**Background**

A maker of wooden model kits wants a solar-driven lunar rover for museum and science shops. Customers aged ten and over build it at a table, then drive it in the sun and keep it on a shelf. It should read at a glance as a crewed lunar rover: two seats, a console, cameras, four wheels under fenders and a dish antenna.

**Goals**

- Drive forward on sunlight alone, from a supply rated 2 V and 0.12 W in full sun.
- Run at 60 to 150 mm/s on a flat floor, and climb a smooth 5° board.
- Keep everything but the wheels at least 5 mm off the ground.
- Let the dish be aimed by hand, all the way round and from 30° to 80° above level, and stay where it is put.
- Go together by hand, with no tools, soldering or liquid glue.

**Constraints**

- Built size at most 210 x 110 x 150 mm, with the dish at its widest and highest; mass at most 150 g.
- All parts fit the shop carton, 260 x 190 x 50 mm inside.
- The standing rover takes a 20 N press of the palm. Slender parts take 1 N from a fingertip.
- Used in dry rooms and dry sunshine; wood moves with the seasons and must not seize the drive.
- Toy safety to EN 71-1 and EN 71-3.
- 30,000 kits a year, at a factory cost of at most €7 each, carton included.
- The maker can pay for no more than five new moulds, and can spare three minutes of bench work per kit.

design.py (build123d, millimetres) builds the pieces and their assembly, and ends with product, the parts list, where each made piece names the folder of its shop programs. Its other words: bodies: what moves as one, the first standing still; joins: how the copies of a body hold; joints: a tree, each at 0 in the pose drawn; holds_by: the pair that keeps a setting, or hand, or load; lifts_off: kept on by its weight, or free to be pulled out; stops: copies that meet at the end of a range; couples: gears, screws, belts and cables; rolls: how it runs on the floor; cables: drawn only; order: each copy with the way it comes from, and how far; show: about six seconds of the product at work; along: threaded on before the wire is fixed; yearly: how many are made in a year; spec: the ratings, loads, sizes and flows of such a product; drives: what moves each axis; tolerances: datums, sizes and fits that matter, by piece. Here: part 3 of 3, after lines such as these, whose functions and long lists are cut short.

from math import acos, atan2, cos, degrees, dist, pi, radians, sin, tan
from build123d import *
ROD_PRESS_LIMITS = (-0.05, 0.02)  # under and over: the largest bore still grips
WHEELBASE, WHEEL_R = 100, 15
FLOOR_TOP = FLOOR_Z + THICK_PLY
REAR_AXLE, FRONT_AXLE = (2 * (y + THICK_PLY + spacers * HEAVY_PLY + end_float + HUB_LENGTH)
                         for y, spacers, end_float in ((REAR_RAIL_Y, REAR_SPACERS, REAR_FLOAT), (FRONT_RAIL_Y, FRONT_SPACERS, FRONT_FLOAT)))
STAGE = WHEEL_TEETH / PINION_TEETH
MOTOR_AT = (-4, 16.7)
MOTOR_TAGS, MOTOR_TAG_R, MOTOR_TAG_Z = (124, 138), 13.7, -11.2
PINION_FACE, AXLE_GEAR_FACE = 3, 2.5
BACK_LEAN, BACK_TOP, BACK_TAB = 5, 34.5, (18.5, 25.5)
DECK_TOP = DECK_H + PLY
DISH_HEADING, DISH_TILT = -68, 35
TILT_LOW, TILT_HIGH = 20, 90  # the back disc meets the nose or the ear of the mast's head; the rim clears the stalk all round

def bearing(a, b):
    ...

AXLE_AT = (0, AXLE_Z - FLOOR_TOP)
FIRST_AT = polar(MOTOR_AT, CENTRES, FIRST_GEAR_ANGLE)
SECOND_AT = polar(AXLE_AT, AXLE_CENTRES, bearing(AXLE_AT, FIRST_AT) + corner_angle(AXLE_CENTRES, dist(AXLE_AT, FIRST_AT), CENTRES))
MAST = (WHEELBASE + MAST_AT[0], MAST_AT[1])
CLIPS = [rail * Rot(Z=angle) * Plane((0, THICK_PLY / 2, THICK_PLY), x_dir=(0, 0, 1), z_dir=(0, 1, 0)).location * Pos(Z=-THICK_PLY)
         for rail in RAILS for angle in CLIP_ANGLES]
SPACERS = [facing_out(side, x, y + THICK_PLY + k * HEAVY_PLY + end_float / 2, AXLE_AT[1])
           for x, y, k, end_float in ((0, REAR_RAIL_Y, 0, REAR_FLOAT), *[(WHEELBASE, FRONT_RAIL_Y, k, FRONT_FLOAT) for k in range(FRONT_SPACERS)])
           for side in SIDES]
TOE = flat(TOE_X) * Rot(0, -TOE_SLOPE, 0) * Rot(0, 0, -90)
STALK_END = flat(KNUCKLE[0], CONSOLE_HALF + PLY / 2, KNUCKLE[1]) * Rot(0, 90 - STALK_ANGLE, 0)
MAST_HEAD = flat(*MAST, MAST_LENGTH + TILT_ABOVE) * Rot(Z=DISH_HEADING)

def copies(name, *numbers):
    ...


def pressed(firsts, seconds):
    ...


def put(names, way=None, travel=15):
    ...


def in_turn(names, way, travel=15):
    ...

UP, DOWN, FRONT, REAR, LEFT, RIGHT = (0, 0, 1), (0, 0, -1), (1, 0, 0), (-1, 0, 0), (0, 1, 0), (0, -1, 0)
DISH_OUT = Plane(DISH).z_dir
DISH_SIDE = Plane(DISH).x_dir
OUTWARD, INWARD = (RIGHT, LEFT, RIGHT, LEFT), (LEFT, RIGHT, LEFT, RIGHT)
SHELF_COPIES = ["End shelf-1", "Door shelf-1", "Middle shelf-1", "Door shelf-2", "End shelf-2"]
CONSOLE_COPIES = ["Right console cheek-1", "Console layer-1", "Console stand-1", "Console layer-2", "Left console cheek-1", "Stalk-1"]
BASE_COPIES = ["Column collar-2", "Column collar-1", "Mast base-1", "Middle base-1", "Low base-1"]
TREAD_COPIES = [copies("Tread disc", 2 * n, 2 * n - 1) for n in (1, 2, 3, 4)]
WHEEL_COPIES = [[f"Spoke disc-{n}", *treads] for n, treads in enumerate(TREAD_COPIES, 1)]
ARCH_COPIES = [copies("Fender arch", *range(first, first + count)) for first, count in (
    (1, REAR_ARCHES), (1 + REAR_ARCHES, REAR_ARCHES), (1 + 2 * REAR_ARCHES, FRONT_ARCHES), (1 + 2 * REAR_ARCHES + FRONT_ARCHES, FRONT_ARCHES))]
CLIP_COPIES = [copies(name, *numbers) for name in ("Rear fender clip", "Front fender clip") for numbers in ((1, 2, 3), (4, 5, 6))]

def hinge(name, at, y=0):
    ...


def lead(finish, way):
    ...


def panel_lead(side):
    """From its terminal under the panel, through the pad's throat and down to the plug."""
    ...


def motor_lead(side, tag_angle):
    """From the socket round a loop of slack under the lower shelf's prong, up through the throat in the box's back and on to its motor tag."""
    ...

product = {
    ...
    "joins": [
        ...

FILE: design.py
        *pressed(["Feed rib-1"], ["Cross rib-1", "Feed disc-1", "Feed ring-1"]),
        *pressed(["Dish rim-1"], ["Feed rib-1", "Cross rib-1"]),
    ],
    "joints": [
        hinge("rear axle", AXLE_AT), hinge("front axle", (WHEELBASE, AXLE_AT[1])), hinge("second gear", SECOND_AT), hinge("first gear", FIRST_AT),
        hinge("rotor", MOTOR_AT),
        {"name": "dish turn", "type": "hinge", "on": "frame", "moves": "mast", "at": [*MAST, FLOOR_TOP + DECK_TOP], "axis": [0, 0, 1],
         "holds_by": ["Mast-1", "Friction ring-1"], "lifts_off": True},  # the mast stands on the floor, and pulls out of its O-ring with about 7 N
        {"name": "dish tilt", "type": "hinge", "on": "mast", "moves": "dish", "at": MAST_HEAD.position, "axis": -DISH_SIDE,
         "range": [TILT_LOW - DISH_TILT, TILT_HIGH - DISH_TILT], "holds_by": ["Tilt pin-1", "Friction ring-2"]},
    ],
    "stops": [{"joint": "dish tilt", "at": tilt - DISH_TILT, "between": ["Back disc-1", "Head cheek-1"]} for tilt in (TILT_LOW, TILT_HIGH)],
    "couples": [
        {"follows": "second gear", "drive": "rear axle", "ratio": -STAGE, "between": ["Compound gear-2", "Axle gear-1"]},
        {"follows": "first gear", "drive": "second gear", "ratio": -STAGE, "between": ["Compound gear-1", "Compound gear-2"]},
        {"follows": "rotor", "drive": "first gear", "ratio": -STAGE, "between": ["Motor pinion-1", "Compound gear-1"]},
    ],
    # The panel's short-circuit current limits the peak.
    "drives": [{"joint": "rear axle", "by": ["Motor-1", "Motor shaft-1"], "rated": 0.0065, "peak": 0.007, "speed": 385, "brake": False}],
    "rolls": {"along": [1, 0, 0], "driven_by": "rear axle",
              "wheels": [[joint, *TREAD_COPIES[n]] for n, joint in enumerate(("rear axle", "rear axle", "front axle", "front axle"))]},
    # One rail: the solar panel, 2 V and 60 mA in full sun. Its red (+) and black (-) leads, 28 AWG, end in a keyed 1 A plug; a second pair runs from
    # the socket to the motor's two tags. Both pairs come soldered and crimped. There is no driver, switch, brake or sensor: shade stops the rover.
    "cables": [lead(finish, way) for finish, side, tag in (("red plastic", -1, MOTOR_TAGS[1]), ("black plastic", 1, MOTOR_TAGS[0]))
               for way in (panel_lead(side), motor_lead(side, tag))],
    # The motor's leads are pushed into their throat before the lid goes on. The maker fits the pinion and the axle gear; the builder does the rest.
    "order": [
        put("Floor-1"),
        {"group": "motor", "steps": [put(["Motor-1", "Motor shaft-1"]), put("Motor pinion-1", RIGHT), put("Motor cradle-1", RIGHT, 25)]},
        {"group": "gear box", "steps": [
            put("Gear plate-1"), put(copies("Gear shaft", 1, 2), LEFT),
            *in_turn([*copies("Gear sleeve", 2, 3, 4), *copies("Compound gear", 1, 2), "Gear sleeve-1", "Motor plate-1", "@motor"], LEFT, 20),
            put("Bridge-1", UP), put("Box side-1", RIGHT), put("Box side-2", LEFT), put("Box front-1", FRONT), put("Box back-1", REAR), put("Box lid-1", UP)]},
        put("@gear box", UP),
        put(copies("Panel bearer", 1, 2), UP), put("Panel tray-1", UP),
        *[step for n, way in ((1, RIGHT), (2, LEFT)) for step in (
            {"group": f"trim {n}", "steps": [put(f"Trim strip-{n}"), put(copies("Trim button", 3 * n - 2, 3 * n - 1, 3 * n), way), put(f"Trim fork-{n}", INWARD[n - 1])]},
            put(f"@trim {n}", way))],
        {"group": "pack", "steps": [
            put("Middle shelf-1"), put(copies("Pack spine", 1, 2, 3), FRONT, 25), put([name for name in SHELF_COPIES if name != "Middle shelf-1"], REAR, 20),
            put(copies("Pack door", 1, 2), REAR), put(copies("Pack cover", 1, 2), REAR), put("Motor socket-1", FRONT)]},
        put("@pack", REAR),
        put("Rack-1", UP), put("Diamond-1", UP, 30),
        *[step for n in (1, 2) for step in (
            {"group": f"seat {n}", "steps": [put(f"Cushion-{n}"), put(f"Seat back-{n}", (-sin(radians(BACK_LEAN)), 0, cos(radians(BACK_LEAN)))),
                                             put(f"Seat front-{n}", DOWN), put(f"Right seat frame-{n}", RIGHT), put(f"Left seat frame-{n}", LEFT)]},
            put(f"@seat {n}", UP))],
        {"group": "cabin camera", "steps": [
            put("Cine core-1"), put(copies("Cine pin", 1, 2), RIGHT), put("Right cine cheek-1", RIGHT), put("Left cine cheek-1", LEFT),
            *in_turn(["Cine mount-1", "Lens neck-1", "Cine lens-1"], FRONT)]},
        {"group": "console", "steps": [
            put("Camera arm-1"), *in_turn(CONSOLE_COPIES, LEFT), put("Pivot pin-1", LEFT), put("Stalk disc-1", Plane(STALK_END).z_dir), put("@cabin camera", UP)]},
        put("@console", UP), put("Toe board-1", Plane(TOE).y_dir),
        {"group": "mast step", "steps": [put("Mast step-1"), *in_turn(["Friction ring-1", "Mast keeper-1", *copies("Deck side", 1, 2)], UP)]},
        *in_turn(["Deck back-1", "Nose plate-1", "@mast step", "Deck-1"], UP), *in_turn(["Lower step-1", "Upper step-1"], FRONT),
        {"group": "driven axle", "steps": [put("Rear axle-1"), put("Axle gear-1", RIGHT, REAR_AXLE / 2)]},
        put("@driven axle", (cos(radians(bearing(SECOND_AT, AXLE_AT))), 0, sin(radians(bearing(SECOND_AT, AXLE_AT)))), 20),
        *[put(f"Axle rail-{n + 1}", OUTWARD[n], 25) for n in range(4)], put("Front axle-1", RIGHT, FRONT_AXLE),
        put("Right sill-1", RIGHT), put("Left sill-1", LEFT),
        *[put(f"Axle spacer-{n + 1}", OUTWARD[n % 2], 25) for n in range(len(SPACERS))],
        *[step for n in range(4) for step in (
            {"group": f"wheel {n + 1}", "steps": [put(f"Wheel hub-{n + 1}"), *in_turn(WHEEL_COPIES[n], INWARD[n]), put(f"Wheel ring-{n + 1}", OUTWARD[n])]},
            put(f"@wheel {n + 1}", OUTWARD[n]),
            {"group": f"fender {n + 1}", "steps": [put(ARCH_COPIES[n][0]), *in_turn(ARCH_COPIES[n][1:], OUTWARD[n]),
                                                   *[put(name, Plane(CLIPS[3 * n + k]).y_dir) for k, name in enumerate(CLIP_COPIES[n])]]},
            put(f"@fender {n + 1}", OUTWARD[n], 30))],
        {"group": "panel", "steps": [put("Solar panel-1"), put("Panel pad-1", DOWN)]},
        put("@panel", UP), put("Panel plug-1", UP),
        {"group": "front camera", "steps": [
            put("Camera spine-1"), put("Pivot pin-2", RIGHT), put("Column-1", RIGHT), put("Column-2", LEFT), *in_turn(BASE_COPIES, DOWN),
            put([*copies("Camera rib", 1, 2), *copies("Hood rib", 1, 2)], UP), *in_turn(["Camera face-1", "Lens neck-2", "Lens-1"], FRONT), put("Hood-1", UP)]},
        put("@front camera", UP),
        {"group": "mast", "steps": [
            put("Head cheek-1"), *in_turn(copies("Head plate", 1, 2), DISH_SIDE),
            *in_turn(["Friction plate-2", "Friction ring-3", "Friction plate-1", "Friction ring-2", "Head cheek-2"], DISH_SIDE), put("Mast-1", DOWN)]},
        put("@mast", UP, 55),
        {"group": "dish", "steps": [
            put("Hub disc-1"), *in_turn(["Cross rib-1", "Feed rib-1"], DISH_OUT, 20), put(copies("Half rib", 1, 2, 3, 4), DISH_OUT, 20),
            *in_turn(["Dish rim-1", "Feed disc-1", "Feed ring-1"], DISH_OUT, 25), put("Back disc-1", -DISH_OUT), put(copies("Yoke cheek", 1, 2), -DISH_OUT)]},
        put("@dish", DISH_OUT), put("Tilt pin-1", DISH_SIDE),
    ],
    "tolerances": {"Motor pinion": {"features": [{"at": [0, 0, PINION_FACE / 2], "size": list(ROD_PRESS_LIMITS)}]}},
    "show": [{"move": {"dish turn": -DISH_HEADING, "dish tilt": 40}, "seconds": 1.5}, {"move": {"rear axle": 1150}, "seconds": 3, "steady": True},
             {"move": {"dish turn": -40, "dish tilt": -5}, "seconds": 1.5}],
    "spec": {"size": [180, 85, 130], "volts": 2, "watts": 0.12,
             "grams": 120},
}
